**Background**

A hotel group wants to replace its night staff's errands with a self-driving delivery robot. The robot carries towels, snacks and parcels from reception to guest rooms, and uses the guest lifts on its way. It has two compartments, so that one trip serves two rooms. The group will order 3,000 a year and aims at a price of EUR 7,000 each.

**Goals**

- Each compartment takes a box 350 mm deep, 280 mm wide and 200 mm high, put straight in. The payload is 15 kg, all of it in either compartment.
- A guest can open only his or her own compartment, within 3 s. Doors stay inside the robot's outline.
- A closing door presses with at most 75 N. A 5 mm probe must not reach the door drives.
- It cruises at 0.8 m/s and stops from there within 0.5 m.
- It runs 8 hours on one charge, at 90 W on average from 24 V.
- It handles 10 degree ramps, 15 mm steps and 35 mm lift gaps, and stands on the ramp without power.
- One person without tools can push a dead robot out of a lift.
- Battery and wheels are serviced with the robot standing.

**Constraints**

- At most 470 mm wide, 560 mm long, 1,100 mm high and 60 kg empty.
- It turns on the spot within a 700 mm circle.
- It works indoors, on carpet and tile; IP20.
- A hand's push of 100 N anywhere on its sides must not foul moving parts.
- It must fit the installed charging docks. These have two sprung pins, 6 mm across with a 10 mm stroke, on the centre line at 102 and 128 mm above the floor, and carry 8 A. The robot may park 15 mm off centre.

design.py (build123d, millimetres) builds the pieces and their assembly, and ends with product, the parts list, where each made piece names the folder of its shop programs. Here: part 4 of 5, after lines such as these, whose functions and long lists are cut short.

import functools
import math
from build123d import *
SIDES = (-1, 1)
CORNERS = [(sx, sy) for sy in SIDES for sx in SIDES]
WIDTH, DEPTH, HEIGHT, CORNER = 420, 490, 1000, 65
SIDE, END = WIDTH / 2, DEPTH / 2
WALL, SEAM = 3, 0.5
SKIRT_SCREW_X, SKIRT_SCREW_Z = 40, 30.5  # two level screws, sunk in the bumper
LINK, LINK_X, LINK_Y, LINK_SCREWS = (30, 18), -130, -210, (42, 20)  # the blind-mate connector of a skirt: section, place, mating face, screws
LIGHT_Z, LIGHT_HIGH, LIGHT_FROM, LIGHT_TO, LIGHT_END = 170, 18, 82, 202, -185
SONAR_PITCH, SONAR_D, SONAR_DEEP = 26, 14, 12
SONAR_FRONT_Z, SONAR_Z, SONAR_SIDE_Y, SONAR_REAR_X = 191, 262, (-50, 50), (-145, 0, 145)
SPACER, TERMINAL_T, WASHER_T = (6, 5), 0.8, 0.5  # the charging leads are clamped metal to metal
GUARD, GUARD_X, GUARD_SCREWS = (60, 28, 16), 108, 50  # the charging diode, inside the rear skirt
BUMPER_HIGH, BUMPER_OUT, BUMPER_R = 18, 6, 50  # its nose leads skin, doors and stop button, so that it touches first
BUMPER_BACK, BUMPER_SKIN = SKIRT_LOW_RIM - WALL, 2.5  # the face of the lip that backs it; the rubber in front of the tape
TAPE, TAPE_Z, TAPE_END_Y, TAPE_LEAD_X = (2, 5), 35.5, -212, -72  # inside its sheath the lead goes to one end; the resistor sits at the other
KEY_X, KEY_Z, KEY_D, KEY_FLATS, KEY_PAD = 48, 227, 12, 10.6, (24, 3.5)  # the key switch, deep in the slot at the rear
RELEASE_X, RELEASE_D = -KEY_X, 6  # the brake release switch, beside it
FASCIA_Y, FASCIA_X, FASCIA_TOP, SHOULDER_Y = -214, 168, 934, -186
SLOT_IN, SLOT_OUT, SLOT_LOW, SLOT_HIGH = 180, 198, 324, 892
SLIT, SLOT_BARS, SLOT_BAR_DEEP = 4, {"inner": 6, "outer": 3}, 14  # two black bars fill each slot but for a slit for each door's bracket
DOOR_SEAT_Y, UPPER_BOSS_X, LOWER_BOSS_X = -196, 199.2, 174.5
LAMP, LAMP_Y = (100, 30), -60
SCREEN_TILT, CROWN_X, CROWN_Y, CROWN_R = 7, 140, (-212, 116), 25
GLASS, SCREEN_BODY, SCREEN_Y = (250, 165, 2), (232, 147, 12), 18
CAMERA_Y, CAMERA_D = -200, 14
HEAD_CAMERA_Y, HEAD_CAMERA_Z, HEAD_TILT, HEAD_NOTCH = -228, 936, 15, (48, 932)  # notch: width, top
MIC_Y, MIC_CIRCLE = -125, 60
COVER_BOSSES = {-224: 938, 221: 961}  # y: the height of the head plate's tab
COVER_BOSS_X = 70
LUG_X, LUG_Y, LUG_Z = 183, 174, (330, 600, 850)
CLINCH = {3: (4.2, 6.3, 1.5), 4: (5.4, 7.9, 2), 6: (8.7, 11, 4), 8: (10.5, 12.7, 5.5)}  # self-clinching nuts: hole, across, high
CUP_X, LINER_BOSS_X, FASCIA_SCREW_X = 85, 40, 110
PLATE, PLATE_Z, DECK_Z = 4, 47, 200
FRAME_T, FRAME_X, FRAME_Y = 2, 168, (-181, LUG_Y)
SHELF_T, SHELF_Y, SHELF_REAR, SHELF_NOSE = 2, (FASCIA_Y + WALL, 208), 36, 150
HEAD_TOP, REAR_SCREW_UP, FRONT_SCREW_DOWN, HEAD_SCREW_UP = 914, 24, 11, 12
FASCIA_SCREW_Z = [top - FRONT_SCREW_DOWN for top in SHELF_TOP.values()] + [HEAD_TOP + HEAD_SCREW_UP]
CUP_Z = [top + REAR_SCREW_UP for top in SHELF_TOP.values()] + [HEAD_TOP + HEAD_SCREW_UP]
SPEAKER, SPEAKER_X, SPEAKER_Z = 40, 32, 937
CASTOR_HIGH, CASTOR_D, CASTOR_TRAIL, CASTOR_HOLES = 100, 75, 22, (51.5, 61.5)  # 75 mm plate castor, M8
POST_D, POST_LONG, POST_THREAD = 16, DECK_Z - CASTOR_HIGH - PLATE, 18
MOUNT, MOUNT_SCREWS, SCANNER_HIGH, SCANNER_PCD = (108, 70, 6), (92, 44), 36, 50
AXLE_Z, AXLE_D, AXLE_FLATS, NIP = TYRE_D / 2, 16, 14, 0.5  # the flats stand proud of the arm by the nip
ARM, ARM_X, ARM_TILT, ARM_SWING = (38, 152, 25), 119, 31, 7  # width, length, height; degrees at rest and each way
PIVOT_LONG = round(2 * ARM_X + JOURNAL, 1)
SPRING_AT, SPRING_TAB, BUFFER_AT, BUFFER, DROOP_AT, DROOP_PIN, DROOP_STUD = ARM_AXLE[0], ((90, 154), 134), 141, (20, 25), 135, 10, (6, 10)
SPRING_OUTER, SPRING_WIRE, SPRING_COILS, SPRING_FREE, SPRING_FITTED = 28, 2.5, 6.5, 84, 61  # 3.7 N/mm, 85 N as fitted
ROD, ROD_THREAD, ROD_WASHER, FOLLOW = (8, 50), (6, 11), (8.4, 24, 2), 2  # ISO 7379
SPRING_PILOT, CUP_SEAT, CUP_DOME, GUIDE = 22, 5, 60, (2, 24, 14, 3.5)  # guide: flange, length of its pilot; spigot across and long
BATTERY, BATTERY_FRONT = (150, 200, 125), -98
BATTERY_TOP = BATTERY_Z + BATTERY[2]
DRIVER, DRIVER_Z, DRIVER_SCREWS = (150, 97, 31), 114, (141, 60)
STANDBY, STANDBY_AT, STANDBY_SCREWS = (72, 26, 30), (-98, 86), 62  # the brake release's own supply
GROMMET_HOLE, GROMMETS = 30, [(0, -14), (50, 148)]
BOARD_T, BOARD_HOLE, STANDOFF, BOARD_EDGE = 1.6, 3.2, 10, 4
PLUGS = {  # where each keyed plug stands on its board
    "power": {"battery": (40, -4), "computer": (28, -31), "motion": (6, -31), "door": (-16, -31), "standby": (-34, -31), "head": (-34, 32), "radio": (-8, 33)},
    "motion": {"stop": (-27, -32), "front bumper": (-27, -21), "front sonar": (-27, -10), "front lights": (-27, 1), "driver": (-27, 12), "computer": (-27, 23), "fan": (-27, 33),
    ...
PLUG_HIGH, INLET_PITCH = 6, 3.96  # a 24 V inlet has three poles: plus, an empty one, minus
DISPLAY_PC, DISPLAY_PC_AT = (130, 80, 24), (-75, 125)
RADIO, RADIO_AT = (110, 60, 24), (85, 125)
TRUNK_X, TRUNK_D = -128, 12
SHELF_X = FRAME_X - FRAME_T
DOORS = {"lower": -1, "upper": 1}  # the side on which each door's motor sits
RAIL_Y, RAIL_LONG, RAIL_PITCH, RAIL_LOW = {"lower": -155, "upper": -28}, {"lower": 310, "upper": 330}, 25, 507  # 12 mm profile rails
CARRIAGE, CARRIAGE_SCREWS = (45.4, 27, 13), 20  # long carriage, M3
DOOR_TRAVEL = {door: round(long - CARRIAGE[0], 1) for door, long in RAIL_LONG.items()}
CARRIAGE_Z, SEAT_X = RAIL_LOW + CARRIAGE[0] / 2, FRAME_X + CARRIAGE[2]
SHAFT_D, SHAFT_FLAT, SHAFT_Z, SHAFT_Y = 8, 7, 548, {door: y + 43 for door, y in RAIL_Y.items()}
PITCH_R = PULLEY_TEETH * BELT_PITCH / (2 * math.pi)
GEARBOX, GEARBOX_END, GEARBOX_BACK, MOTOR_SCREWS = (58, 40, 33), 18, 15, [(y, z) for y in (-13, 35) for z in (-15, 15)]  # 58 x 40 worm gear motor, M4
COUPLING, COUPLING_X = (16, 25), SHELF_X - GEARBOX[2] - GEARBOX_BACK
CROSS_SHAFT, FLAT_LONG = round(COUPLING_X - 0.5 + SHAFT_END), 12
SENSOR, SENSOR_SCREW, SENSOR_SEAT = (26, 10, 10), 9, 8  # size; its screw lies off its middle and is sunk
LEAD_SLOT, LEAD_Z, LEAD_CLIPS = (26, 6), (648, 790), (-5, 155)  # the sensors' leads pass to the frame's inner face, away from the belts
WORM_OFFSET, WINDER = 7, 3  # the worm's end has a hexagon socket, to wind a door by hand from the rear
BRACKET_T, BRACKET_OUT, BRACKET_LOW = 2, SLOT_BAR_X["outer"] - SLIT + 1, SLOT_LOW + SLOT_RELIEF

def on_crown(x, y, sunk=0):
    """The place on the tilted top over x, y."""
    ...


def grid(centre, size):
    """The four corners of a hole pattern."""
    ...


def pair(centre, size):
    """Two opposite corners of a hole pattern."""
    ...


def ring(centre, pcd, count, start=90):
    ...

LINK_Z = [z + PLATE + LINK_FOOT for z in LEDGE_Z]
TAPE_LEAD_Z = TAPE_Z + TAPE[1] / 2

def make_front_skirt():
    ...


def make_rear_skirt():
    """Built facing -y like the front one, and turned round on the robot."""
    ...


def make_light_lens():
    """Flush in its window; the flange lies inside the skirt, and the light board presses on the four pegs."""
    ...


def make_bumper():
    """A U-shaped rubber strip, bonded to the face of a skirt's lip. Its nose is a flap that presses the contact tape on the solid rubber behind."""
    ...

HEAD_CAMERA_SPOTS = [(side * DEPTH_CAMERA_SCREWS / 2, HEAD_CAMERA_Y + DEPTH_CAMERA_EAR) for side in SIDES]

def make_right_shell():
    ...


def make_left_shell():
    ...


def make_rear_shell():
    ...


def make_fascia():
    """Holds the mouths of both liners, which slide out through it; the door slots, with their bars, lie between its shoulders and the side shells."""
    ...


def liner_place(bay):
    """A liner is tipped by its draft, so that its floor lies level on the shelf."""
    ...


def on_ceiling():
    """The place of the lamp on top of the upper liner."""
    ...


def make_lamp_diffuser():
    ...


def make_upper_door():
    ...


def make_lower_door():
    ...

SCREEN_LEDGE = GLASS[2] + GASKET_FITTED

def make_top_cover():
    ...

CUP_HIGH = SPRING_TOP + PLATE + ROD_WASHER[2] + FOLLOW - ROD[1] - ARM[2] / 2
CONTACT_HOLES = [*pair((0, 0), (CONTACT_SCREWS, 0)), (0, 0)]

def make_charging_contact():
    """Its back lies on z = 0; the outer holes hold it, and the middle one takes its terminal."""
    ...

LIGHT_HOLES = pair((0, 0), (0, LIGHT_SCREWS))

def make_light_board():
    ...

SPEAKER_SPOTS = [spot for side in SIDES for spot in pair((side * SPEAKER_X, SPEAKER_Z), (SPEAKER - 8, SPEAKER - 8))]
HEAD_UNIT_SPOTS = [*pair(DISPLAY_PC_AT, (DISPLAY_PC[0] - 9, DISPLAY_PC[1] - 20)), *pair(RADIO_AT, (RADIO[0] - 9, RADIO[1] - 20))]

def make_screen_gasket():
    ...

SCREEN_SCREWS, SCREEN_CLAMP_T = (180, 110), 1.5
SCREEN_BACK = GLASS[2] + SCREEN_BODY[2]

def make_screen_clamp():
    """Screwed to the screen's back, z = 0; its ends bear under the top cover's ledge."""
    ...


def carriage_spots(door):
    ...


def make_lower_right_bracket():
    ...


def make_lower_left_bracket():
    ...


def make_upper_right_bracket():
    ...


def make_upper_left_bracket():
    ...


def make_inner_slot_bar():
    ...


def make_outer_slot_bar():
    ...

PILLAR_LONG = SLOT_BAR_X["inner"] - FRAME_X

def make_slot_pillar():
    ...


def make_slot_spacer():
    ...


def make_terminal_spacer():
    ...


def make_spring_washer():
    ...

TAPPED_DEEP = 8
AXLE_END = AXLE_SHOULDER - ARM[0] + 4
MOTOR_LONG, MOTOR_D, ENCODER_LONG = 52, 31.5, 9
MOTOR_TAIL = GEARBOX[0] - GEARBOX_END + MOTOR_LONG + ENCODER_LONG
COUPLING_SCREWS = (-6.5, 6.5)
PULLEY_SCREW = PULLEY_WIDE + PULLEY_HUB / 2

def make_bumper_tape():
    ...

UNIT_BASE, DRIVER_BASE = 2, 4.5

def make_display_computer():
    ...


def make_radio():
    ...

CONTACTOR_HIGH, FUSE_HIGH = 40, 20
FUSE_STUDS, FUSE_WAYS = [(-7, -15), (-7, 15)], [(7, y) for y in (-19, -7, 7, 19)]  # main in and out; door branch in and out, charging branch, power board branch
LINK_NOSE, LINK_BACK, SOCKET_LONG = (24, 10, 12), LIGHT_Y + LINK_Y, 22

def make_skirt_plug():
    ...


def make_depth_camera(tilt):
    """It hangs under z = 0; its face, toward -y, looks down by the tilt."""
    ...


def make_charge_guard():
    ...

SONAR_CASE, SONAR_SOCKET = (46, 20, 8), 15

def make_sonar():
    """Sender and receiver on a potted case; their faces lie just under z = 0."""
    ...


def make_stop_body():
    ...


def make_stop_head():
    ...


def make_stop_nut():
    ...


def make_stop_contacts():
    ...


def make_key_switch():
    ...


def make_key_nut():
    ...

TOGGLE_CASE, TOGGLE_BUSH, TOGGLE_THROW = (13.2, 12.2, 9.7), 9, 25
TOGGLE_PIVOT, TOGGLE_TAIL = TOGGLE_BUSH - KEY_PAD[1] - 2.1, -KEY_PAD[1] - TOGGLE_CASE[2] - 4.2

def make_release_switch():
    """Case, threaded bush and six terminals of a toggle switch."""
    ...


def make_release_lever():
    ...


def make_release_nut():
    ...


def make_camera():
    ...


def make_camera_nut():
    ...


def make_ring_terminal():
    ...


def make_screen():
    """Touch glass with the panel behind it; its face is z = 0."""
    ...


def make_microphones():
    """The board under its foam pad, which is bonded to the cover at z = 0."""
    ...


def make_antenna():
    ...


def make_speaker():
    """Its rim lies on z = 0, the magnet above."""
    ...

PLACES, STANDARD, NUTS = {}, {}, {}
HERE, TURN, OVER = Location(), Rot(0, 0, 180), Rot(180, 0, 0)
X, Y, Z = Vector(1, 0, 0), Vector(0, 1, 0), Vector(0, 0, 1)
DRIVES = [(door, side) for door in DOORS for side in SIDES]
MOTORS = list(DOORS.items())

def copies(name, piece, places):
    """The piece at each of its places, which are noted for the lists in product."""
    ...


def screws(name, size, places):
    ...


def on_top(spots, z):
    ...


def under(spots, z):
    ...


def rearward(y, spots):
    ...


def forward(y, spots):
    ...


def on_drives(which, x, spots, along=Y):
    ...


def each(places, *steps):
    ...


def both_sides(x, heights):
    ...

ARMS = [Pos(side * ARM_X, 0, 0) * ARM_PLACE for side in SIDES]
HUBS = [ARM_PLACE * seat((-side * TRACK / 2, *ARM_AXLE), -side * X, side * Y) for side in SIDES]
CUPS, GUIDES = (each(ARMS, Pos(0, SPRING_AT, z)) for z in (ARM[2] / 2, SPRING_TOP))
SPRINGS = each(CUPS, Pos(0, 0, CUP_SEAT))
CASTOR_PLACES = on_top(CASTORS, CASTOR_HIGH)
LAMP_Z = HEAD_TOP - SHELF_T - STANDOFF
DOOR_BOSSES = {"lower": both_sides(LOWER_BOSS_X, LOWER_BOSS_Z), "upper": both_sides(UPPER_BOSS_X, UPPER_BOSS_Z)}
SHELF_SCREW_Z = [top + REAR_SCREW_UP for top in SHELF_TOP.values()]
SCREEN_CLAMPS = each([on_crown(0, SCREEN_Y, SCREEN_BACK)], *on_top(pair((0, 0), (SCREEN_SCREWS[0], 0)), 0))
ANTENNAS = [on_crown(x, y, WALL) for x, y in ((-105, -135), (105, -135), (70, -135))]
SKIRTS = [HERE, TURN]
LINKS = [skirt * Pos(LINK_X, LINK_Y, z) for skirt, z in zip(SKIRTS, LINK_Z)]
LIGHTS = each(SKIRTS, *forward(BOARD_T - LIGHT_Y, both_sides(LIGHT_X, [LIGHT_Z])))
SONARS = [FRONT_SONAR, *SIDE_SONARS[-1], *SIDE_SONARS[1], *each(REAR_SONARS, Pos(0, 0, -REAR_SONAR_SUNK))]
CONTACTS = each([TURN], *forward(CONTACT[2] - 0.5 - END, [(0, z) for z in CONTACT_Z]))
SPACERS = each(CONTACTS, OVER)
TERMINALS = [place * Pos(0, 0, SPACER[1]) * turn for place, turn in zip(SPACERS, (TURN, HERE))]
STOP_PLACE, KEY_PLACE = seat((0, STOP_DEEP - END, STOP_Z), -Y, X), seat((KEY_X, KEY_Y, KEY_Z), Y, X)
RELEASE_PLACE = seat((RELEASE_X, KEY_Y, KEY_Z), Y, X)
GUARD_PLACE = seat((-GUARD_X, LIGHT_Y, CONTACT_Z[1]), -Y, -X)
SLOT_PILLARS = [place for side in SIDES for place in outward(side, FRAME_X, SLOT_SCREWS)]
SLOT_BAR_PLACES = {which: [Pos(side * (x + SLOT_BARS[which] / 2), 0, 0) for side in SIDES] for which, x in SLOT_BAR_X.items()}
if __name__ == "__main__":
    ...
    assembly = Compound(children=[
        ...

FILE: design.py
        *copies("Lamp diffuser", make_lamp_diffuser(), [liner_place("upper") * on_ceiling()]),  # Lamp diffuser
        *screws("Liner screw", "TAPPING 3.5x9.5", rearward(SHELF_Y[1], both_sides(LINER_BOSS_X, SHELF_SCREW_Z))),  # Liner screw
        *copies("Fascia", make_fascia(), [HERE]),  # Fascia
        *screws("Fascia screw", "ISO7380 M4x8", forward(FASCIA_Y, both_sides(FASCIA_SCREW_X, FASCIA_SCREW_Z))),  # Fascia screw
        *copies("Lower door", make_lower_door(), [HERE]),  # Lower door
        *copies("Lower left bracket", make_lower_left_bracket(), [HERE]),  # Lower left bracket
        *copies("Lower right bracket", make_lower_right_bracket(), [HERE]),  # Lower right bracket
        *copies("Upper door", make_upper_door(), [HERE]),  # Upper door
        *copies("Upper left bracket", make_upper_left_bracket(), [HERE]),  # Upper left bracket
        *copies("Upper right bracket", make_upper_right_bracket(), [HERE]),  # Upper right bracket
        *screws("Door screw", "TAPPING 2.9x9.5", rearward(DOOR_SEAT_Y + BRACKET_T, DOOR_BOSSES["lower"] + DOOR_BOSSES["upper"])),  # Door screw
        *screws("Carriage screw", "ISO4762 M3x5", on_drives(DRIVES, SEAT_X + BRACKET_T, carriage_spots)),  # Carriage screw
        *copies("Display computer", make_display_computer(), [Pos(*DISPLAY_PC_AT, HEAD_TOP)]),  # Display computer
        *copies("Radio", make_radio(), [Pos(*RADIO_AT, HEAD_TOP)]),  # Radio
        *screws("Head unit screw", "ISO7380 M3x6", on_top(HEAD_UNIT_SPOTS, HEAD_TOP + UNIT_BASE)),  # Head unit screw
        *copies("Speaker", make_speaker(), forward(SHELF_Y[1] - SHELF_T, both_sides(SPEAKER_X, [SPEAKER_Z]))),  # Speaker
        *screws("Speaker screw", "ISO7380 M3x6", forward(SHELF_Y[1] - SHELF_T - 2, SPEAKER_SPOTS)),  # Speaker screw
        *copies("Top cover", make_top_cover(), [HERE]),  # Top cover
        *screws("Cover screw", "TAPPING 3.5x9.5", [place for y, z in COVER_BOSSES.items() for place in under(both_sides(COVER_BOSS_X, [y]), z - SHELF_T)]),  # Cover screw
        *copies("Screen gasket", make_screen_gasket(), [on_crown(0, SCREEN_Y, SCREEN_LEDGE)]),  # Screen gasket
        *copies("Touch screen", make_screen(), [on_crown(0, SCREEN_Y)]),  # Touch screen
        *copies("Screen clamp", make_screen_clamp(), SCREEN_CLAMPS),  # Screen clamp
        *screws("Screen screw", "ISO7380 M3x6", each(SCREEN_CLAMPS, *under(pair((0, 0), (0, SCREEN_SCREWS[1])), -SCREEN_CLAMP_T))),  # Screen screw
        *copies("Code camera", make_camera(), [on_crown(0, CAMERA_Y)]),  # Code camera
        *copies("Camera nut", make_camera_nut(), [on_crown(0, CAMERA_Y)]),  # Camera nut
        *copies("Head camera", make_depth_camera(HEAD_TILT), [Pos(0, HEAD_CAMERA_Y, HEAD_CAMERA_Z)]),  # Head camera
        *screws("Head camera screw", "TAPPING 2.9x9.5", under(HEAD_CAMERA_SPOTS, HEAD_CAMERA_Z - UNIT_BASE)),  # Head camera screw
        *copies("Microphone array", make_microphones(), [on_crown(0, MIC_Y, WALL) * Pos(0, WALL * math.tan(math.radians(-SCREEN_TILT)), 0)]),  # Microphone array
        *copies("Antenna", make_antenna(), ANTENNAS),  # Antenna
        *copies("Left shell", make_left_shell(), [HERE]),  # Left shell
        *copies("Right shell", make_right_shell(), [HERE]),  # Right shell
        *screws("Shell screw", "ISO7380 M4x8", rearward(LUG_Y + WALL, both_sides(LUG_X, LUG_Z))),  # Shell screw
        *copies("Slot pillar", make_slot_pillar(), SLOT_PILLARS),  # Slot pillar
        *screws("Pillar screw", "ISO7380 M3x8", each(SLOT_PILLARS, Pos(0, 0, -FRAME_T) * OVER)),  # Pillar screw
        *copies("Inner slot bar", make_inner_slot_bar(), SLOT_BAR_PLACES["inner"]),  # Inner slot bar
        *copies("Slot spacer", make_slot_spacer(), each(SLOT_PILLARS, Pos(0, 0, PILLAR_LONG + SLOT_BARS["inner"]))),  # Slot spacer
        *copies("Outer slot bar", make_outer_slot_bar(), SLOT_BAR_PLACES["outer"]),  # Outer slot bar
        *screws("Slot bar screw", "ISO7380 M3x20", each(SLOT_PILLARS, Pos(0, 0, PILLAR_LONG + SLIT + sum(SLOT_BARS.values())))),  # Slot bar screw
        *copies("Rear shell", make_rear_shell(), [HERE]),  # Rear shell
        *screws("Rear screw", "ISO7380 M4x8", rearward(SHELF_Y[1] + 2.5, both_sides(CUP_X, CUP_Z))),  # Rear screw
        *copies("Sonar", make_sonar(), SONARS),  # Sonar
        *screws("Sonar screw", "TAPPING 2.9x16", each(SONARS, Pos(0, 0, -SONAR_DEEP - SONAR_CASE[2]) * OVER)),  # Sonar screw
        *copies("Front skirt", make_front_skirt(), [HERE]),  # Front skirt
        *copies("Rear skirt", make_rear_skirt(), [TURN]),  # Rear skirt
        *screws("Skirt screw", "ISO7380 M4x8", each(SKIRTS, *forward(BUMPER_BACK - END, both_sides(SKIRT_SCREW_X, [SKIRT_SCREW_Z])))),  # Skirt screw
        *copies("Skirt plug", make_skirt_plug(), LINKS),  # Skirt plug
        *screws("Plug screw", "TAPPING 2.9x9.5", each(LINKS, *rearward(UNIT_BASE - LINK_BACK, pair((0, 0), (LINK_SCREWS[0], 0))))),  # Plug screw
        *copies("Light lens", make_light_lens(), each(SKIRTS, Pos(0, 0, 2 * LIGHT_Z) * Rot(0, 180, 0), HERE)),  # Light lens
        *copies("Light board", make_light_board(), LIGHTS + under([(0, LAMP_Y)], LAMP_Z)),  # Light board
        *screws("Light screw", "TAPPING 2.9x9.5", each(LIGHTS, *under(LIGHT_HOLES, 0))),  # Light screw
        *copies("Bumper", make_bumper(), SKIRTS),  # Bumper
        *copies("Contact tape", make_bumper_tape(), SKIRTS),  # Contact tape
        *copies("Stop button", make_stop_body(), [STOP_PLACE]),  # Stop button
        *copies("Stop button head", make_stop_head(), [STOP_PLACE]),  # Stop button head
        *copies("Stop button nut", make_stop_nut(), [STOP_PLACE]),  # Stop button nut
        *copies("Stop button contacts", make_stop_contacts(), [STOP_PLACE]),  # Stop button contacts
        *copies("Key switch", make_key_switch(), [KEY_PLACE]),  # Key switch
        *copies("Key switch nut", make_key_nut(), [KEY_PLACE]),  # Key switch nut
        *copies("Release switch", make_release_switch(), [RELEASE_PLACE]),  # Release switch
        *copies("Release switch lever", make_release_lever(), [RELEASE_PLACE]),  # Release switch lever
        *copies("Release switch nut", make_release_nut(), [RELEASE_PLACE]),  # Release switch nut
        *copies("Charging contact", make_charging_contact(), CONTACTS),  # Charging contact
        *copies("Charge guard", make_charge_guard(), [GUARD_PLACE]),  # Charge guard
        *screws("Guard screw", "TAPPING 2.9x9.5", each([GUARD_PLACE], *on_top(pair((0, 0), (GUARD_SCREWS, 0)), UNIT_BASE))),  # Guard screw
        *screws("Contact screw", "ISO7380 M3x6", each(CONTACTS, *under(CONTACT_HOLES[:2], -WALL))),  # Contact screw
        *copies("Terminal spacer", make_terminal_spacer(), SPACERS),  # Terminal spacer
        *copies("Ring terminal", make_ring_terminal(), TERMINALS),  # Ring terminal
        *copies("Spring washer", make_spring_washer(), each(TERMINALS, Pos(0, 0, TERMINAL_T))),  # Spring washer
        *screws("Terminal screw", "ISO7380 M3x10", each(TERMINALS, Pos(0, 0, TERMINAL_T + WASHER_T))),  # Terminal screw
    ])

    def every(*names):
        return [f"{name}-{k + 1}" for name in names for k in range(len(PLACES[name]))]

    def share(k, of, *names):
        """The k-th of so many equal shares of each piece's copies."""
        return [copy for name in names for count in [len(PLACES[name]) // of] for copy in every(name)[k * count:(k + 1) * count]]

    def place_of(copy):
        name, number = copy.rsplit("-", 1)
        return PLACES[name][int(number) - 1]

    def xyz(vector):
        return [round(v, 3) for v in vector]

    def joined(how, first, second):
        return [[a, b, how] for a, b in zip(first, second)]

    def put(which, way, travel, **more):
        return {"put": which, "from": xyz(way), "travel": travel, **more}

    def fit(which, travel=20, sign=1, **more):
        """Steps that bring copies in along their own z, one step for each direction."""
        ways = {}
        for copy in which:
            ways.setdefault(tuple(xyz(sign * Plane(place_of(copy)).z_dir)), []).append(copy)
        return [put(group, way, travel, **more) for way, group in ways.items()]

    def group(name, first, *steps):
        return {"group": name, "steps": [{"put": first}, *steps]}

    def made(name, material, finish, **more):
        return {name: {"folder": name.lower().replace(" ", "_"), "material": material, "finish": finish, **more}}

    def bought(name, what, material, finish, grams, *threads, **more):
        return {name: {"bought": what, "material": material, "finish": finish, "grams": grams, **({"threads": list(threads)} if threads else {}), **more}}

    def thread(d, start, end, male=False, fine=0):
        pitch = fine or {3: 0.5, 4: 0.7, 6: 1, 8: 1.25, 12: 0.75, 14: 1, 22: 1.5}[d]
        return {"male": male, "d": d, "pitch": pitch, "from": list(start), "to": list(end)}

    def tapped(d, spots, top, bottom):
        return [thread(d, (x, y, top), (x, y, bottom)) for x, y in spots]

    WHITE, POWDER, ZINC, BLACK = "#f2f2ee paint", "black paint", "zinc steel", "black plastic"
    HUB_MOTOR = "brushless servo hub motor 24 V 200 W, 172 mm tyre, 4096-count encoder, spring-applied brake 7 N m 24 V 10 W with release screws, IP65"
    CASTOR = "plate castor with double ball race, 75 mm polyurethane wheel, 22 mm trail, 75 kg"
    GEAR_MOTOR = "worm gear motor 24 V 100 rpm, 0.65 N m, 58 x 40, two 8 mm shafts, Hall encoder, 3 mm hexagon socket for winding by hand"
    RAIL = {door: f"profile rail and carriage miniature 12, long, {long} long, 3.72 kN" for door, long in RAIL_LONG.items()}
    IDLER = "toothed idler pulley HTD 3M, 24 teeth, on two ball bearings, bore 5"
    STOP_PIN = "stop pin 10 x 10, rubber sleeve on a steel core, stud M{} x {}"
    STOP_BUTTON = "latching emergency stop switch for a 22 mm hole, key release, 2 NC contacts, 24 V 3 A"
    KEY_SWITCH, CAMERA = "key switch 12 mm with two flats, 24 V 1 A", "code reader camera M14, USB 5 V 1 W"
    TOGGLE = "miniature two-pole changeover switch with a latching toggle, 6 mm bush, 24 V DC 3 A"
    SIDE_NAMES = ("left", "right")

    pieces = {
        **made("Bottom plate", "mild steel S235", POWDER),
        **made("Deck", "mild steel S235", POWDER),
        **made("Post", "aluminium 6061-T6", "aluminium"),
        **made("Left girder", "mild steel S235", POWDER),
        **made("Right girder", "mild steel S235", POWDER),
        **made("Pivot shaft", "alloy steel 42CrMo4", "blackened steel"),
        **made("Spring", "spring steel", "blackened steel"),
        **made("Spring cup", "acetal (POM)", BLACK),
        **made("Spring guide", "acetal (POM)", BLACK),
        **made("Swing arm", "aluminium 6061-T6", "aluminium"),
        **made("Left castor carrier", "structural steel S355", ZINC),
        **made("Right castor carrier", "structural steel S355", ZINC),
        **made("Axle clamp", "structural steel S355", ZINC),
        **made("Battery tray", "galvanised steel DX51D", ZINC),
        **made("Battery strap", "galvanised steel DX51D", ZINC),
        **made("Battery pad", "foam", "black rubber"),
        **made("Driver carrier", "galvanised steel DX51D", ZINC),
        **made("Scanner mount", "aluminium 5052-H32", "aluminium"),
        **made("Power board", "FR4", "green plastic"),
        **made("Motion board", "FR4", "green plastic"),
        **made("Door board", "FR4", "green plastic"),
        **made("Light board", "FR4", "white plastic"),
        **made("Left frame", "mild steel S235", POWDER),
        **made("Right frame", "mild steel S235", POWDER),
        **made("Shelf", "aluminium 5052-H32", "aluminium"),
        **made("Head plate", "aluminium 5052-H32", "aluminium"),
        **made("Cross shaft", "hardened shaft steel", "ground steel"),
        **made("Bearing housing", "aluminium 6061-T6", "aluminium"),
        **made("Belt clamp", "PA6-GF30", BLACK),
        **made("Idler block", "mild steel S235", ZINC),
        **{name: entry for door in DOORS for side in SIDE_NAMES for name, entry in made(f"{door.title()} {side} bracket", "steel DC01", POWDER).items()},
        **made("Inner slot bar", "aluminium 6061-T6", "black paint"),
        **made("Outer slot bar", "aluminium 6061-T6", "black paint"),
        **made("Screen gasket", "foam", "black rubber"),
        **made("Screen clamp", "galvanised steel DX51D", ZINC),
        **made("Deck cover", "ABS", "light grey plastic"),
        **made("Sill", "ABS", WHITE),
        **made("Lower liner", "ABS", "white plastic"),
        **made("Upper liner", "ABS", "white plastic"),
        **made("Bay lip", "ABS", "white plastic"),
        **made("Lamp diffuser", "acrylic", "white plastic"),
        **made("Fascia", "ABS", WHITE),
        **made("Lower door", "ABS", WHITE),
        **made("Upper door", "ABS", WHITE),
        **made("Left shell", "ABS", WHITE),
        **made("Right shell", "ABS", WHITE),
        **made("Rear shell", "ABS", WHITE),
        **made("Top cover", "PC-ABS", WHITE),
        **made("Front skirt", "PC-ABS", WHITE),
        **made("Rear skirt", "PC-ABS", WHITE),
        **made("Light lens", "PC", "#d6ecff plastic"),
        **made("Bumper", "rubber EPDM", "black rubber"),
        **made("Charging contact", "brass C360", "nickel"),
        **{name: {"bought": size} for name, size in STANDARD.items()},
        **{name: {"bought": f"CLINCH M{d}"} for name, d in NUTS.items() if d < 8},
        **bought("Foot nut", "self-clinching nut M8", "steel", ZINC, 3.6, thread(8, (0, 0, CLINCH[8][2]), (0, 0, -0.9))),
        **bought("Castor nut", "self-clinching nut M8", "steel", ZINC, 3.6, thread(8, (0, 0, CLINCH[8][2]), (0, 0, -0.9))),
        "Coupling screw": {"bought": "ISO4026 M4x4"},
        "Pulley screw": {"bought": "ISO4026 M4x4"},
        "Spring washer": {"bought": "DIN137 M3"},
        "Dowel": {"bought": "ISO2338 6x10"},
        "Bearing outer ring": {"bought": "BEARING 608"},
        "Bearing inner ring": {"bought": "BEARING 608"},
        **bought("Hub stator", HUB_MOTOR, "steel", "steel", 1250),
        **bought("Hub rotor", HUB_MOTOR, "aluminium", "black paint", 1300),
        **bought("Hub brake", HUB_MOTOR, "steel", "blackened steel", 615),
        **bought("Brake disc", HUB_MOTOR, "steel", "steel", 35),
        **bought("Hub bearing", HUB_MOTOR, "bearing steel", "steel", 39),
        **bought("Tyre", HUB_MOTOR, "rubber", "dark grey rubber", 500),
        **bought("Bush", "flanged wrapped bush 15 x 17 x 17, steel lined with PTFE", "steel", "tin", 7.5),
        **bought("Pivot washer", "large washer ISO 7093, 8.4 x 24 x 2", "steel", ZINC, 6.2),
        **bought("Top buffer", "rubber buffer 20 x 25, tapped M6", "rubber", "black rubber", 14, thread(6, (0, 0, 0), (0, 0, TAPPED_DEEP))),
        **bought("Spring rod", "shoulder screw 8 x 50, M6, ISO 7379, 12.9", "alloy steel 12.9", "blackened steel", 27, thread(6, (0, 0, -2.6), (0, 0, -ROD_THREAD[1]), True)),
        **bought("Rod washer", "large nylon washer 8.4 x 24 x 2", "PA6", "white plastic", 0.9),
        **bought("Droop pin", STOP_PIN.format(*DROOP_STUD), "rubber", "black rubber", 6, thread(DROOP_STUD[0], (0, 0, 0), (0, 0, -DROOP_STUD[1]), True)),
        **bought("Bump buffer", "rubber buffer 20 x 25, one stud M6 x 10", "rubber", "black rubber", 16, thread(6, (0, 0, 0), (0, 0, -10), True)),
        **bought("Door buffer", STOP_PIN.format(4, 4), "rubber", "black rubber", 3, thread(4, (0, 0, 0), (0, 0, -4), True)),
        **bought("Castor plate", CASTOR, "steel", ZINC, 153),
        **bought("Castor fork", CASTOR, "steel", ZINC, 194),
        **bought("Castor wheel", CASTOR, "PA6", "dark grey plastic", 87),
        **bought("Battery", "lithium-ion battery pack 24 V 40 Ah with protection board and thermistor", "aluminium", "dark blue paint", 5500),
        **bought("Servo driver", "two-channel servo driver 24 V, 15 A and 30 A peak a channel, two brake outputs 24 V 1 A with a diode-coupled release input, CAN", "aluminium", "black paint", 420),
        **bought("Navigation computer", "fanless computer 12 V 25 W with inertial sensor, Ethernet, USB and CAN", "aluminium", "dark grey paint", 750),
        **bought("Display computer", "Android display computer 12 V 8 W with audio amplifier", "aluminium", "dark grey paint", 240),
        **bought("Radio", "lift radio, Wi-Fi and 4G router 12 V 4 W", "aluminium", "black paint", 170),
        **bought("Contactor", "DC contactor 80 A, coil 12 V 2 W", "PA6", BLACK, 130),
        **bought("Fuse block", "fuse block 58 V: bolt-down fuse 50 A, two blade fuses 7.5 A and one 10 A", "PA6", BLACK, 68),
        **bought("Standby supply", "DC standby supply 24 V 1 A: lithium cells 6 Wh with charger, protection board, thermistor and fuse", "ABS", BLACK, 80),
        **bought("Skirt plug", "blind-mate plug, 12 poles of 10 A, floating 1 mm in its flange", "PA6", BLACK, 12),
        **bought("Skirt socket", "blind-mate socket, 12 poles of 10 A, on a foot", "PA6", BLACK, 14),
        **bought("Depth camera", "time-of-flight depth camera for watching the floor, field 100 x 40 degrees, 0.2 to 4 m, USB 5 V 2 W", "aluminium", BLACK, 45),
        **bought("Head camera", "time-of-flight depth camera for looking ahead, field 100 x 40 degrees, 0.2 to 4 m, USB 5 V 2 W", "aluminium", BLACK, 45),
        **bought("Lead clip", "self-adhesive clip for a 2.5 mm lead", "PA6", BLACK, 0.3),
        **bought("Terminal spacer", "brass spacer 3.2 x 6 x 5, tinned", "brass", "tin", 0.9),
        **bought("Charge guard", "ideal-diode module 60 V 15 A with a 10 A blade fuse", "PA6", BLACK, 35),
        **bought("Fan", "fan 60 x 15, 12 V 1.5 W", "PBT-GF30", BLACK, 41),
        **bought("Laser scanner", "laser scanner 25 m, 12 V 3 W", "PC", BLACK, 190, *tapped(3, ring((0, 0), SCANNER_PCD, 3), 0, 6)),
        **bought("Sonar", "ultrasonic range sensor 40 kHz, 5 V 0.1 W, potted, two keyed sockets", "ABS", BLACK, 14),
        **bought("Grommet", "nylon snap bushing for a 30 mm hole, 4 mm panel", "PA6", BLACK, 1.2, flexible=True),
        **bought("Lamp grommet", "nylon snap bushing for a 12 mm hole, 2 mm panel", "PA6", BLACK, 0.3, flexible=True),
        **bought("Standoff", "brass board pillar M3 x 10, male-female", "brass", "brass", 2.1, thread(3, (0, 0, 0), (0, 0, -6), True), thread(3, (0, 0, STANDOFF), (0, 0, STANDOFF - 7))),
        **bought("Cable clip", "nylon cable clamp 12 mm for an M4 screw", "PA6", BLACK, 1),
        **{name: entry for door, long in RAIL_LONG.items() for name, entry in {
            **bought(f"{door.title()} rail", RAIL[door], "bearing steel", "ground steel", round(0.65 * long)),
            **bought(f"{door.title()} carriage", RAIL[door], "bearing steel", "ground steel", 54, *tapped(3, grid((0, 0), (CARRIAGE_SCREWS, CARRIAGE_SCREWS)), CARRIAGE[2], CARRIAGE[2] - 3.5))}.items()},
        **bought("Door motor", GEAR_MOTOR, "zinc", "zinc", 400, *tapped(4, MOTOR_SCREWS, 0, -6)),
        **bought("Motor shaft", GEAR_MOTOR, "steel", "steel", 28),
        **bought("Coupling", "rigid shaft coupling 8 x 16 x 25, two set screws", "steel", "blackened steel", 28, *[thread(4, (SHAFT_D / 2, 0, z), (COUPLING[0] / 2, 0, z)) for z in COUPLING_SCREWS]),
        **bought("Pulley", "timing pulley HTD 3M, 24 teeth, 9 mm belt, bore 8", "aluminium 6061-T6", "aluminium", 14.3, thread(4, (SHAFT_D / 2, 0, PULLEY_SCREW), (8, 0, PULLEY_SCREW))),
        **bought("Idler", IDLER, "aluminium 6061-T6", "aluminium", 12),
        **bought("Idler sleeve", IDLER, "steel", "steel", 6),
        **bought("Belt", "timing belt round-tooth 3 mm, 9 wide, endless, 780 long, 260 teeth", "rubber", "black rubber", 17),
        **bought("End sensor", "inductive proximity sensor, flat 26 x 10 x 10, range 4 mm, 24 V NPN", "PBT-GF30", "orange plastic", 8),
        **bought("Slot pillar", "hexagon standoff M3 x 16, female-female, 5.5 across flats", "steel", "blackened steel", 2.6, thread(3, (0, 0, 0), (0, 0, PILLAR_LONG))),
        **bought("Slot spacer", "aluminium round spacer M3 x 4, plain, outside 6", "aluminium", "black paint", 0.2),
        **bought("Contact tape", "safety contact tape 5 x 2 with 8k2 end resistor, 5 V", "rubber", "yellow rubber", 7),
        **bought("Speaker", "speaker 40 x 40, 4 ohm 3 W", "steel", BLACK, 32),
        **bought("Touch screen", "10.1 inch touch screen 1280 x 800, 12 V 5 W, with cover glass", "glass", "black glass", 480, *tapped(3, grid((0, 0), SCREEN_SCREWS), -SCREEN_BACK, 6 - SCREEN_BACK)),
        **bought("Code camera", CAMERA, "aluminium", "black glass", 12, thread(14, (0, 0, 0), (0, 0, -22), True)),
        **bought("Camera nut", CAMERA, "brass", "nickel", 4, thread(14, (0, 0, -WALL), (0, 0, -WALL - 3))),
        **bought("Microphone array", "six-microphone array with adhesive foam pad, USB 5 V 1 W", "FR4", BLACK, 18),
        **bought("Antenna", "self-adhesive flexible antenna, Wi-Fi, 4G or 433 MHz", "PET", BLACK, 1),
        **bought("Stop button", STOP_BUTTON, "PA6", BLACK, 14, thread(22, (0, 0, -13), (0, 0, -0.5), True)),
        **bought("Stop button head", STOP_BUTTON, "PA6", "#8c1c1c plastic", 9),
        **bought("Stop button nut", STOP_BUTTON, "PA6", "grey plastic", 4, thread(22, (0, 0, -WALL - 6), (0, 0, -WALL))),
        **bought("Stop button contacts", STOP_BUTTON, "PA6", "grey plastic", 28),
        **bought("Key switch", KEY_SWITCH, "zinc", "chrome", 11, thread(KEY_D, (0, 0, 0), (0, 0, -15), True)),
        **bought("Key switch nut", KEY_SWITCH, "steel", ZINC, 2, thread(KEY_D, (0, 0, -KEY_PAD[1]), (0, 0, -KEY_PAD[1] - 3))),
        **bought("Release switch", TOGGLE, "brass", "nickel", 4, thread(RELEASE_D, (0, 0, 0.5 - KEY_PAD[1]), (0, 0, TOGGLE_BUSH - KEY_PAD[1]), True, 0.75)),
        **bought("Release switch lever", TOGGLE, "brass", "chrome", 0.9),
        **bought("Release switch nut", TOGGLE, "brass", "nickel", 0.4, thread(RELEASE_D, (0, 0, 0), (0, 0, 2), fine=0.75)),
        **bought("Ring terminal", "ring terminal M3, 2.5 mm2", "copper", "tin", 1),
    }
    for name, spots in (("Post", POST_LONG), ("Pivot shaft", PIVOT_LONG)):
        pieces[name]["threads"] = [thread(8, (0, 0, 0), (0, 0, POST_THREAD)), thread(8, (0, 0, spots), (0, 0, spots - POST_THREAD))]

    bodies, joints, stops, couples, followers, drives, springs = {"frame": []}, [], [], [], [], [], []
    PLUNGER_RISE = CUP_SEAT + SPRING_FITTED - CUP_HIGH - GUIDE[1]

    def joint(name, kind, on, moving, at, axis, **more):
        bodies[name] = moving
        joints.append({"name": name, "type": kind, "on": on, "moves": name, "at": xyz(at), "axis": xyz(axis), **more})

    for k, (side, word) in enumerate(zip(SIDES, SIDE_NAMES)):
        arm, wheel, plunger = f"{word} suspension", f"{word} wheel", f"{word} plunger"
        rocker = [*share(k, 2, "Swing arm", "Bush", "Droop pin", "Bump buffer", "Axle clamp", "Axle screw", "Hub stator", "Hub brake", "Rocker screw", "Rear castor screw"),
                  f"{word.title()} castor carrier-1", f"Castor plate-{k + 3}"]
        joint(arm, "hinge", "frame", rocker, ARMS[k].position, -X, range=[-ARM_SWING, ARM_SWING])
        joint(plunger, "slide", "frame", share(k, 2, "Spring cup", "Spring rod"), CUPS[k].position, Plane(CUPS[k]).z_dir, range=[-FOLLOW, PLUNGER_RISE])
        followers.append({"joint": plunger, "between": share(k, 2, "Spring cup", "Swing arm"), "toward": -1})
        stops += [{"joint": plunger, "at": -FOLLOW, "between": share(k, 2, "Spring rod", "Rod washer")}, {"joint": plunger, "at": PLUNGER_RISE, "between": share(k, 2, "Spring cup", "Spring guide")}]
        joint(wheel, "hinge", arm, share(k, 2, "Hub rotor", "Brake disc", "Hub bearing", "Tyre"), HUBS[k].position, X)
        stops += [{"joint": arm, "at": -ARM_SWING, "between": [f"Droop pin-{k + 1}", f"{word.title()} girder-1"]}, {"joint": arm, "at": ARM_SWING, "between": share(k, 2, "Bump buffer", "Top buffer")}]
        drives.append({"joint": wheel, "by": share(k, 2, "Hub stator", "Hub rotor"), "rated": 7, "peak": 18, "speed": 1000, "brake": True})
        springs.append({"copy": f"Spring-{k + 1}", "from": [plunger, xyz(SPRINGS[k].position)], "to": ["frame", xyz((SPRINGS[k] * Pos(0, 0, SPRING_FITTED)).position)]})
    for k, (sx, sy) in enumerate(CORNERS):
        word = f"{'front' if sy < 0 else 'rear'} {SIDE_NAMES[sx > 0]}"
        joint(f"{word} swivel", "hinge", "frame" if sy < 0 else f"{SIDE_NAMES[sx > 0]} suspension", share(k, 4, "Castor fork"), CASTOR_PLACES[k].position, Z)
        joint(f"{word} castor", "hinge", f"{word} swivel", share(k, 4, "Castor wheel"), PLACES["Castor wheel"][k].position, X)
    for k, door in enumerate(DOORS):
        name, title, shaft = f"{door} door", door.title(), f"{door} shaft"
        joint(name, "slide", "frame", [*every(f"{title} door", f"{title} left bracket", f"{title} right bracket", f"{title} carriage"), *share(k, 2, "Door screw", "Carriage screw", "Belt clamp", "Belt clamp screw")],
              (-SEAT_X, RAIL_Y[door], CARRIAGE_Z), Z, range=[0, DOOR_TRAVEL[door]])
        joint(shaft, "hinge", "frame", share(k, 2, "Motor shaft", "Coupling", "Coupling screw", "Cross shaft", "Bearing inner ring", "Pulley", "Pulley screw"), (0, SHAFT_Y[door], SHAFT_Z), X)
        stops += [{"joint": name, "at": at, "between": [f"{title} carriage-1", buffer]} for at, buffer in zip((0, DOOR_TRAVEL[door]), share(k, 2, "Door buffer"))]
        # The motor gives 57 N at the belts; the door board holds it to 0.45 A, which is 38 N.
        drives.append({"joint": name, "by": share(k, 2, "Door motor", "Motor shaft"), "rated": 38, "peak": 38, "speed": 120, "brake": True})
        for n, word in enumerate(SIDE_NAMES, 2 * k + 1):
            joint(f"{door} {word} idler", "hinge", "frame", [f"Idler-{n}"], place_of(f"Idler-{n}").position, X)
            couples.append({"follows": shaft, "drive": name, "ratio": -round(math.degrees(1 / PITCH_R)), "between": [f"Pulley-{n}", f"Belt clamp-{n}"], "belt": f"Belt-{n}"})
            couples.append({"follows": f"{door} {word} idler", "drive": shaft, "between": [f"Idler-{n}", f"Pulley-{n}"], "belt": f"Belt-{n}"})
    joint("stop button", "slide", "frame", every("Stop button head"), STOP_PLACE.position, Y, range=[0, 5])
    joint("brake release", "hinge", "frame", every("Release switch lever"), (RELEASE_PLACE * Pos(0, 0, TOGGLE_PIVOT)).position, -Z, range=[0, TOGGLE_THROW],
          holds_by=every("Release switch lever", "Release switch"))

    TRAYS, FRAMES = every("Shelf", "Head plate"), every("Left frame", "Right frame")
    FRAME_NUTS = [[nut for nut in every("Shelf nut", "Shell nut", "Buffer nut", "Rail nut", "Sensor nut") if place_of(nut).position.X * side > 0] for side in SIDES]
    GIRDERS = every("Left girder", "Right girder")
    GIRDER_NUTS = [[nut for nut in every("Girder nut", "Castor nut") if place_of(nut).position.X * side > 0] for side in SIDES]
    CLINCHED = {"Deck-1": every("Foot nut"), "Driver carrier-1": every("Carrier nut"), "Head plate-1": every("Head nut")} | dict(zip(FRAMES + GIRDERS, FRAME_NUTS + GIRDER_NUTS))

    # Those that pass through ABS or PC-ABS, which the liquid would crack, or that go into acetal, have a dry nylon locking patch instead.
    joins = [
        *joined("glue", 2 * ["Pivot shaft-1"], GIRDERS),  # retaining compound
        *joined("press", every("Bush"), sorted(2 * every("Swing arm"))),
        *joined("glue", every("Bay lip"), every("Lower liner", "Upper liner")),  # solvent cement
        *[[clip, FRAMES[place_of(clip).position.X > 0], "glue"] for clip in every("Lead clip")],
        *joined("press", every("Dowel"), 2 * ["Deck-1"]),
        *joined("snap", every("Grommet", "Lamp grommet"), ["Deck-1", "Deck-1", "Head plate-1"]),
        *[[nut, sheet, "press"] for sheet, nuts in CLINCHED.items() for nut in nuts],
        *joined("press", every("Front clinch nut", "Rear clinch nut", "Clip clinch nut"), 2 * [tray for tray in TRAYS for _ in SIDES] + TRAYS),
        *joined("glue", every("Lamp diffuser", "Microphone array", "Antenna"), ["Upper liner-1"] + 4 * ["Top cover-1"]),
        *joined("glue", every("Battery pad", "Bumper", "Contact tape"), every("Driver carrier", "Front skirt", "Rear skirt", "Bumper")),
    ]

    def with_nuts(copy):
        return group(copy.lower(), [copy], *fit(CLINCHED[copy], 5))

    def girder_unit(k):
        """Buffer and spring go on at the bench: one hand presses the cup up by 11 mm, with 40 N, and the shoulder screw draws it home and keeps it."""
        name = GIRDERS[k].lower()
        return [group(name, [GIRDERS[k]], *fit(CLINCHED[GIRDERS[k]], 5), *fit(share(k, 2, "Top buffer")), *fit(share(k, 2, "Buffer screw")),
                      *[step for piece in ("Spring guide", "Spring", "Spring cup") for step in fit(share(k, 2, piece), 30, -1)], *fit(share(k, 2, "Rod washer"), 5), *fit(share(k, 2, "Spring rod"), 70)),
                put([f"@{name}"], SIDES[k] * X, 60)]

    def castor(k):
        return put(share(k, 4, "Castor plate", "Castor fork", "Castor wheel"), -Z, 10)

    def beside_wheel(which, way):
        """Castor screws come up beside the wheel."""
        return {"put": which, "path": [[0, 0, -22], [way * 10, 0, 0], [0, 0, -CASTOR_HIGH]]}

    def front_castor(k):
        return [castor(k), *fit(share(k, 2, "Post")), beside_wheel(share(k, 2, "Castor screw"), -SIDES[k]), beside_wheel(share(k, 2, "Castor post screw"), SIDES[k])]

    def wheel_unit(k):
        """It slides onto the shaft with its wheel hanging down, clear of the spring's cup."""
        name, out, bolts = f"{SIDE_NAMES[k]} wheel unit", SIDES[k] * X, share(k, 2, "Rear castor screw")
        return [group(name, share(k, 2, "Swing arm"), *fit(share(k, 2, "Bush")), *fit(share(k, 2, "Droop pin", "Bump buffer"), 12),
                      put(every(f"{SIDE_NAMES[k].title()} castor carrier"), Z, 20), *fit(share(k, 2, "Rocker screw")),
                      castor(k + 2), *[beside_wheel(bolts[n::2], way) for n, way in enumerate(SIDES)],
                      put(share(k, 2, "Hub stator", "Hub rotor", "Hub brake", "Brake disc", "Hub bearing", "Tyre"), out, 45), *fit(share(k, 2, "Axle clamp"), 10, -1), *fit(share(k, 2, "Axle screw"))),
                put([f"@{name}"], out, 120), *fit(share(k, 2, "Pivot washer")), *fit(share(k, 2, "Pivot screw"))]

    def slot_bars(k):
        """The inner bar comes down between the two brackets."""
        return [{"put": share(k, 2, "Inner slot bar"), "path": [[0, WALL + SEAM, 0], [0, 0, SLOT_HIGH - SLOT_LOW + 60]]}, *fit(share(k, 2, "Slot spacer")),
                {"put": share(k, 2, "Outer slot bar"), "path": [[0, WALL + SEAM, 0], [SIDES[k] * 30, 0, 0]]}, *fit(share(k, 2, "Slot bar screw"), 25)]

    def tray_unit(k, *more):
        nuts = share(k, 3, "Front clinch nut", "Rear clinch nut") + every("Clip clinch nut")[k:k + 1]
        way = (Y, DEPTH) if TRAYS[k].startswith("Shelf") else (Z, 60)
        return [group(f"tray {k + 1}", [TRAYS[k]], *fit(nuts, 5), *more), put([f"@tray {k + 1}"], *way), *fit(share(k, 3, "Shelf screw"), 10)]

    def door_drive(k, door, side):
        lift = {copy: [0, 0, 40] for copy in every(f"{door.title()} carriage")}
        steps = [step for n in range(2) for step in fit(share(n, 2, f"{door.title()} rail", f"{door.title()} carriage"))]
        steps += [*fit(share(k, 2, "Rail screw"), aside=lift), *fit(share(k, 2, "Door buffer")),
                  put(share(k, 2, "Door motor", "Motor shaft"), -side * X, 30), *fit(share(k, 2, "Motor screw")), put(share(k, 2, "Coupling"), -side * X, 20),
                  group(f"{door} bearing", share(k, 2, "Bearing housing"), *fit(share(k, 2, "Bearing outer ring", "Bearing inner ring"), 10, -1)), put([f"@{door} bearing"], side * X, 15),
                  *fit(share(k, 2, "Housing screw")), put(share(k, 2, "Cross shaft"), -side * X, CROSS_SHAFT + 5), *fit(share(k, 2, "Coupling screw"), 8)]
        for n in (2 * k, 2 * k + 1):
            way = SIDES[n % 2] * X
            steps += [put(share(n, 4, "Pulley"), way, 25), *fit(share(n, 4, "Pulley screw"), 8), put(share(n, 4, "Idler", "Idler sleeve"), way, 10), put(share(n, 4, "Idler block"), -way, 10), *fit(share(n, 4, "Idler screw"), 30)]
        return steps + [*fit(share(k, 2, "End sensor"), 15), *fit(share(k, 2, "Sensor screw"))]

    def door_unit(k, door, *path):
        title = door.title()
        return [*fit(share(k, 2, "Belt clamp"), 15), {"put": share(k, 2, "Belt"), "in_place": "wound"},  # an endless belt, laid on with its idler slackened, then jacked tight from above
                group(f"{door} door", every(f"{title} door"), put(every(f"{title} left bracket", f"{title} right bracket"), Y, 20), *fit(share(k, 2, "Door screw"), 12)),
                {"put": [f"@{door} door"], "path": list(path)}, *fit(share(k, 2, "Carriage screw", "Belt clamp screw"), 12)]

    def skirt_unit(k, name, *more):
        way = SIDES[k] * Y
        return [group(name, every(name), put(share(k, 2, "Light lens"), -way, 30), put(every("Light board")[2 * k:2 * k + 2], -way, 20), put(share(k, 2, "Skirt plug"), -way, 20), *fit(share(k, 2, "Light screw", "Plug screw"), 12), *more,
                      group(f"bumper {k + 1}", share(k, 2, "Bumper"), put(share(k, 2, "Contact tape"), -Z, 20)), put([f"@bumper {k + 1}"], -Z, 25)),
                put([f"@{name}"], way, 320), *fit(share(k, 2, "Skirt screw"), 12)]

    def with_sonars(first, last):
        return [*fit(every("Sonar")[first:last], 20, -1), *fit(every("Sonar screw")[first:last])]

    # The release switch in the slot at the rear frees both brakes without a tool, so that a stopped or flat robot can be pushed.
    # Service, with the robot standing. Two level screws free a skirt, which unplugs itself: pack, servo driver, scanner, wheels, castors.
    # Rear shell off: a long hexagon driver winds either door without power. With the lower door up, the lower liner slides out to the front,
    # and the shelf's windows open onto fuses, contactor, boards and all their plugs; the shelf stays in.
    # With the upper door down, top cover off: head and the belts' jack screws; side shells then: belts, rails, door motors, slot bars.
    # The screen's lead lies in a loop on the head plate, so that the top cover lifts 80 and all its leads can be unplugged from the rear.
    # The harness is laid and plugged into the boards before the liners go in; each shell's sonars plug onto a loop of it as the shell is offered up.
    order = [
        {"put": ["Bottom plate-1"]}, *girder_unit(0), put(every("Pivot shaft"), X, PIVOT_LONG), *girder_unit(1), *fit(every("Plate screw")), *front_castor(0), *front_castor(1),
        *[step for k, side in enumerate(SIDES) for step in (put(share(k, 2, "Skirt socket"), side * Y, 70), {"put": share(k, 2, "Socket screw"), "path": [[0, 0, 30], [side * 100, 0, 0]]})],
        *wheel_unit(0), *wheel_unit(1),
        *fit(every("Battery tray"), 40), with_nuts("Driver carrier-1"), put(["@driver carrier-1"], Z, 20), *fit(every("Carrier screw")[:2], 12), *fit(every("Servo driver")), *fit(every("Driver screw")),
        *fit(every("Battery pad")), put(every("Battery"), Y, 220), put(every("Battery strap"), Y, 20), *fit(every("Strap screw")),
        group("deck", every("Deck"), *fit(every("Dowel", "Grommet", "Foot nut")),
              group("scanner", every("Scanner mount"), *fit(every("Laser scanner")), *fit(every("Scanner screw"))), put(["@scanner"], -Z, 45), *fit(every("Mount screw"))),
        put(["@deck"], Z, 40), *fit(every("Deck screw", "Post screw") + every("Carrier screw")[2:]),
        *fit(every("Navigation computer", "Contactor", "Fuse block", "Standby supply", "Fan") + every("Standoff")[:-2]), *fit(every("Power board", "Motion board", "Door board")),
        *fit(every("Unit screw", "Fan screw") + every("Board screw")[:-2], 25),
        group("deck cover", every("Deck cover"), *fit(every("Key switch"), 30), *fit(every("Key switch nut"), 25, -1),
              put(every("Release switch", "Release switch lever"), Z, 20), *fit(every("Release switch nut"))),
        put(["@deck cover"], Z, 60), group("sill", every("Sill"), *fit(every("Depth camera"), 20, -1), *fit(every("Depth camera screw"))), put(["@sill"], Z, 30), *fit(every("Sill screw"), 50),
        *[step for frame in FRAMES for step in (with_nuts(frame), put([f"@{frame.lower()}"], Z, 70))], *fit(every("Foot screw", "Tab screw")),
        *fit(every("Slot pillar")), *fit(every("Pillar screw")),
        *tray_unit(0), *tray_unit(1),
        *[step for k, (door, side) in enumerate(MOTORS) for step in door_drive(k, door, side)], *fit(every("Lead clip"), 10),
        *tray_unit(2, *fit(every("Head nut"), 5), *fit(every("Lamp grommet") + every("Standoff")[-2:]), *fit(every("Light board")[-1:]), *fit(every("Board screw")[-2:]), *fit(every("Speaker")), *fit(every("Speaker screw"))),
        *fit(every("Display computer", "Radio")), *fit(every("Head unit screw", "Jack screw")), *fit(every("Cable clip")), *fit(every("Clip screw")),
        put(every("Fascia"), -Y, 50), *fit(every("Fascia screw")),
        group("lower liner", every("Lower liner"), put(["Bay lip-1"], Z, 10)), group("upper liner", every("Upper liner"), put(["Bay lip-2"], Z, 10), *fit(every("Lamp diffuser"))),
        put(["@lower liner"], -Y, 430), put(["@upper liner"], -Y, 430), *fit(every("Liner screw")),
        *door_unit(0, "lower", [0, -160, 0]), *door_unit(1, "upper", [0, 0, 150], [0, -300, 0]), *slot_bars(0), *slot_bars(1),
        *[step for k, word in enumerate(SIDE_NAMES) for step in (
            group(f"{word} shell", every(f"{word.title()} shell"), *with_sonars(1 + 2 * k, 3 + 2 * k)), {"put": [f"@{word} shell"], "path": [[0, 0, 6], [SIDES[k] * 50, 0, 0]]})],
        *fit(every("Shell screw")),
        group("top", every("Top cover"), *fit(every("Screen gasket")), *fit(every("Touch screen")), *fit(every("Screen clamp"), 15, -1), *fit(every("Screen screw")), *fit(every("Code camera"), 25),
              *fit(every("Camera nut", "Microphone array", "Antenna"), 25, -1), *fit(every("Head camera"), 20, -1), *fit(every("Head camera screw"))),
        put(["@top"], Z, 70), {"put": every("Cover screw")[:2], "path": [[0, 0, -40], [0, -100, 0]]}, *fit(every("Cover screw")[2:], 12),
        group("rear shell", every("Rear shell"), *with_sonars(5, 8)), put(["@rear shell"], Y, 80), *fit(every("Rear screw"), 45),
        *skirt_unit(0, "Front skirt", *with_sonars(0, 1), *fit(every("Stop button", "Stop button head"), 60), *fit(every("Stop button nut"), 15, -1), *fit(every("Stop button contacts"), 15, -1)),
        *skirt_unit(1, "Rear skirt", *fit(every("Charging contact", "Charge guard")), *fit(every("Contact screw", "Guard screw")),
                    *[step for name in ("Terminal spacer", "Ring terminal", "Spring washer", "Terminal screw") for step in fit(every(name))]),
    ]

    def lead(d, colour, *corners, start="frame"):
        """A cable along straight runs, with bends of more than three diameters."""
        points = [Vector(corner) for corner in corners]
        ways = [(b - a).normalized() for a, b in zip(points, points[1:])]
        through = [[start, xyz(points[0]), xyz(ways[0])]]
        for point, before, after in zip(points[1:], ways, ways[1:]):
            back = 3.1 * d * math.tan(math.radians(before.get_angle(after)) / 2)
            through += [["frame", xyz(point + way * step), xyz(way)] for way, step in ((before, -back), (after, back))]
        through.append(["frame", xyz(points[-1]), xyz(ways[-1])])
        kept = [b for a, b in zip([None, *through], through) if a is None or math.dist(a[1], b[1]) > 1.5 or b is through[-1]]
        return {"d": d, "finish": f"{colour} rubber", "through": kept}

    def point(copy, *at):
        return (place_of(copy) * Pos(*at)).position

    def plug(board, name):
        return point(f"{board.title()} board-1", *PLUGS[board][name], BOARD_T + PLUG_HIGH)

    def light_plug(n, name):
        return point(f"Light board-{n}", *PLUGS["light"][name], -PLUG_HIGH)

    def rise(at, z):
        return [at, (at.X, at.Y, z)]

    def drop(at, z):
        return rise(at, z)[::-1]

    def hop(a, b, z, *via):
        return [*rise(a, z), *[(x, y, z) for x, y in via], *drop(b, z)]

    def through_deck(k, dx, dy, low, high):
        x, y = GROMMETS[k]
        return [(x + dx, y + dy, low), (x + dx, y + dy, high)]

    def from_front(x, y, dx, dy, high):
        """Past the driver's carrier, over the battery and up through the front bushing."""
        return [(x, y, OVER_DRIVER), (x, -70, OVER_DRIVER), *through_deck(0, dx, dy, OVER_BATTERY, high)]

    def pack(x, z, back):
        at = point("Battery-1", x, BATTERY[1] / 2 + 6, z)
        return [at, at + back * Y]

    def driver_socket(x):
        return point("Servo driver-1", x, DRIVER[1] / 2 - 8, 14)

    def computer_socket(x, side, out):
        at = point("Navigation computer-1", x, side * 40, 19.5)
        return [at, at + side * out * Y]

    def up_trunk(dx, dy, low, high):
        return [(TRUNK_X + dx, TRUNK_Y + dy, z) for z in (low, high)]

    def motor_lead(k, side):
        """Its bow beside the battery takes up the arm's swing."""
        x, end = side * (BATTERY[0] / 2 + 9), driver_socket(side * 52)
        axle = point(f"Hub stator-{k + 1}", 0, 0, AXLE_END)
        return lead(5.5, "black", axle, (x, 0, AXLE_Z), (x, 52, AXLE_Z + 22), (x, 52, OVER_BATTERY), (x, -45, OVER_BATTERY), (end.X, -85, OVER_BATTERY), *drop(end, OVER_BATTERY), start=f"{SIDE_NAMES[k]} suspension")

    def door_leads(k, door, side):
        """Along the frame's inner face and down the tower's rear corner, clear of belts, brackets and shelves."""
        def down(x, y, z, name):
            end = plug("door", f"{door} {name}")
            return [(side * x, y, z), (side * x, end.Y + 60, z), *drop(end, z)]
        tail = point(f"Door motor-{k + 1}", MOTOR_TAIL - ENCODER_LONG / 2, WORM_OFFSET, -(GEARBOX[2] + MOTOR_D - 4) / 2)
        leads = [lead(4, "grey", tail, (side * 118, tail.Y, tail.Z), (side * 118, tail.Y + 50, 526), (side * 118, 191, 526), (side * 160, 191, 526), *down(160, 191, 274, "motor"))]
        for n, (end, way) in enumerate((("down", 1), ("up", -1))):
            at, x, y = point(f"End sensor-{2 * k + n + 1}", way * SENSOR[0] / 2 - SENSOR_SCREW, 0, 1.6), SHELF_X - 1.5, 181 + 4 * n
            leads.append(lead(2.5, "grey", *rise(at, at.Z + 9 * way), (side * x, at.Y, at.Z + 23 * way), (side * x, at.Y, LEAD_Z[n]), (side * x, y, LEAD_Z[n]), *down(x, y, 266 + 3 * n, end)))
        return leads

    def in_skirt(k, d, colour, n, *way):
        """From the first point, by the others, which are given as on the front skirt, into a pole of that skirt's plug: from above in front, from below at the rear."""
        end = Vector(LINK_X + 10.5 - 7 * n, LINK_Y - LINK_BACK / 2, LINK_Z[k] - SIDES[k] * LINK[1] / 2)
        return lead(d, colour, way[0], *[(SKIRTS[k] * Pos(at)).position for at in (*way[1:], *drop(end, way[-1][2]))])

    def from_socket(k, n):
        """Up from a pole of that skirt's socket and in through the girder's window."""
        at, y, z = Vector(LINK_X + 10.5 - 7 * n, LINK_Y + SOCKET_LONG - 6, LINK_Z[k] + LINK[1] / 2), -166 + 6 * n, (142 + 6 * n, 159 + 4 * n)[k]
        return [(SKIRTS[k] * Pos(corner)).position for corner in (*rise(at, z), (at.X, y, z))]

    def front_lead(d, colour, n, x, dx, dy, high, name):
        start = from_socket(0, n)
        return lead(d, colour, *start, (x, start[-1].Y, start[-1].Z), (x, start[-1].Y, OVER_DRIVER), *from_front(x, 0, dx, dy, high)[1:], *drop(plug("motion", name), high))

    def rear_lead(d, colour, n, dx, dy, high, name):
        start = from_socket(1, n)
        return lead(d, colour, *start, *through_deck(1, dx, dy, start[-1].Z, high), *drop(plug("motion", name), high))

    def release_terminal(x, pole, out, high):
        at = point("Release switch-1", x * 4.7, pole * 2.4, TOGGLE_TAIL)
        return [at, *rise(at - out * Y, high)]

    def sonar_socket(n, way, out):
        at = point(f"Sonar-{n}", way * SONAR_SOCKET, 0, -SONAR_DEEP - SONAR_CASE[2])
        return [at, at - Plane(place_of(f"Sonar-{n}")).z_dir * out]

    def sonar_loop(n, way, along, name):
        """A loop that lets the shell come 100 mm off before it is unplugged."""
        at, foot = sonar_socket(n, way, 10)
        inward, turn = (foot - at).normalized(), foot + along * 20
        return lead(3, "grey", at, foot, foot + 55 * Z, turn + 55 * Z, turn + 4 * Z, turn + 4 * Z + inward * 36, *drop(plug("motion", f"{name} sonars"), SONAR_Z + 4))

    OVER_BATTERY, OVER_DRIVER, TRUNK_Y = BATTERY_TOP + 7, DECK_Z - 8, SHELF_Y[1] + TRUNK_D / 2 + 1.2
    FUSE_IN, FUSE_OUT, DOOR_FUSE_IN, DOOR_FUSE_OUT, CHARGE_FUSE_IN, POWER_FUSE_OUT = (point("Fuse block-1", x, y, FUSE_HIGH + 5) for x, y in FUSE_STUDS + FUSE_WAYS)
    SWITCHED, UNSWITCHED = (point("Contactor-1", 0, y, CONTACTOR_HIGH + 5) for y in (-10, 10))
    DOCK_MINUS, DOCK_PLUS = (point(copy, 15, 0, 2.2) for copy in every("Ring terminal"))
    GUARD_IN, GUARD_OUT = (point("Charge guard-1", 9 - GUARD[0] / 2, y, 10) for y in (0, -8))
    TAPE_END = [point(copy, TAPE_LEAD_X, BUMPER_SKIN + TAPE[0] - END - BUMPER_OUT, TAPE_LEAD_Z) for copy in every("Contact tape")]
    PC, ROUTER, RESERVE = (lambda x, y, name=name, high=size[2]: point(name, x, y, high) for name, size in (("Display computer-1", DISPLAY_PC), ("Radio-1", RADIO), ("Standby supply-1", STANDBY)))
    DOCK_RETURN, DOCK_FEED, SCREEN_LOOP = from_socket(1, 0), from_socket(1, 2), HEAD_TOP + 2.5

    # Rails. Pack: 24 V, 40 Ah, woken by the key switch; 50 A main fuse. Each thin branch has its fuse in the fuse block, where it leaves the 6 mm2 wire.
    #   Charging, 8 A: the two rear contacts, through the charge guard, whose diode keeps them dead off the dock, to a 10 A fuse in the block: a fuse at each end.
    #   24 V switched (contactor, 80 A): servo driver, 2 x 15 A and 2 x 30 A peak, on 6 mm2, with 2 x 0.4 A for the brakes; door board (7.5 A fuse), 2 x 0.45 A.
    #   24 V standby, 1 A: its own 6 Wh, topped up through the power board; it feeds only the brakes' release, 0.8 A for a quarter of an hour.
    #   12 V (power board, 7.5 A and 5 A fuses), 2 x 3 A: navigation computer with scanner and depth camera; display computer with the head camera, radio, motion board, lights, fan and the contactor's coil.
    #   5 V and 3.3 V are made on the motion board (logic, sonars, contact tapes) and on the door board (logic, encoders).
    # Hub motors, their encoders and their brakes: servo driver, one lead each through the axle. Its brake outputs hold the brakes off;
    #   when it loses its supply (stop button, key, fuse, flat pack) the springs put them on.
    # Release switch: one pole puts the standby supply on the driver's release input, which frees both brakes with the driver dead;
    #   the other opens the contactor's coil circuit, so that nothing can drive while they are free.
    # Door motors, their encoders and the four end sensors: door board. Sonars, tapes, lights, fan and pack data: motion board.
    # Contact tapes: each ends in 8k2. A comparator on the motion board drops the contactor when one is pressed, cut or unplugged.
    # Stop button: one contact lies in the contactor's coil circuit, cuts wheels and doors and so applies the brakes; the other tells the motion board.
    # All that a skirt carries is wired to its blind-mate plug, and goes on from the socket on the girder.
    # The red and black 24 V leads are single cores; every other cable is sheathed and holds all the cores of its plug.
    # CAN joins navigation computer, motion board, servo driver and door board; Ethernet runs up the trunk to the head, and brings down the head camera's picture.
    cables = [
        lead(4, "red", *pack(57, 77, 20), (57, 148, 150), *through_deck(1, 7, 0, 175, 258), (80, 124, 258), *drop(FUSE_IN, 258)),
        lead(4, "red", *hop(FUSE_OUT, UNSWITCHED, 265)),
        lead(4, "red", *rise(SWITCHED, 265), *through_deck(1, 6, -7, OVER_BATTERY, 265)[::-1], (66, 100, OVER_BATTERY), (66, 20, OVER_DRIVER), (66, -60, OVER_DRIVER), (66, -116, OVER_BATTERY - 4), *drop(driver_socket(22), OVER_BATTERY - 4)),
        lead(4, "black", *pack(57, 63, 16), (72, 118, 150), (72, 118, OVER_DRIVER), (72, -60, OVER_DRIVER), (72, -127, OVER_BATTERY - 8), *drop(driver_socket(30) - 4 * Y, OVER_BATTERY - 8)),
        lead(2.5, "red", *hop(POWER_FUSE_OUT, plug("power", "battery") - INLET_PITCH * Y, 256, (110, 200), (-20, 200))),
        lead(2.5, "black", *pack(50, 63, 40), *through_deck(1, -2, 2, 150, 240), *drop(plug("power", "battery") + INLET_PITCH * Y, 240)),
        lead(4, "red", *hop(SWITCHED + 3 * X, DOOR_FUSE_IN, 270)),
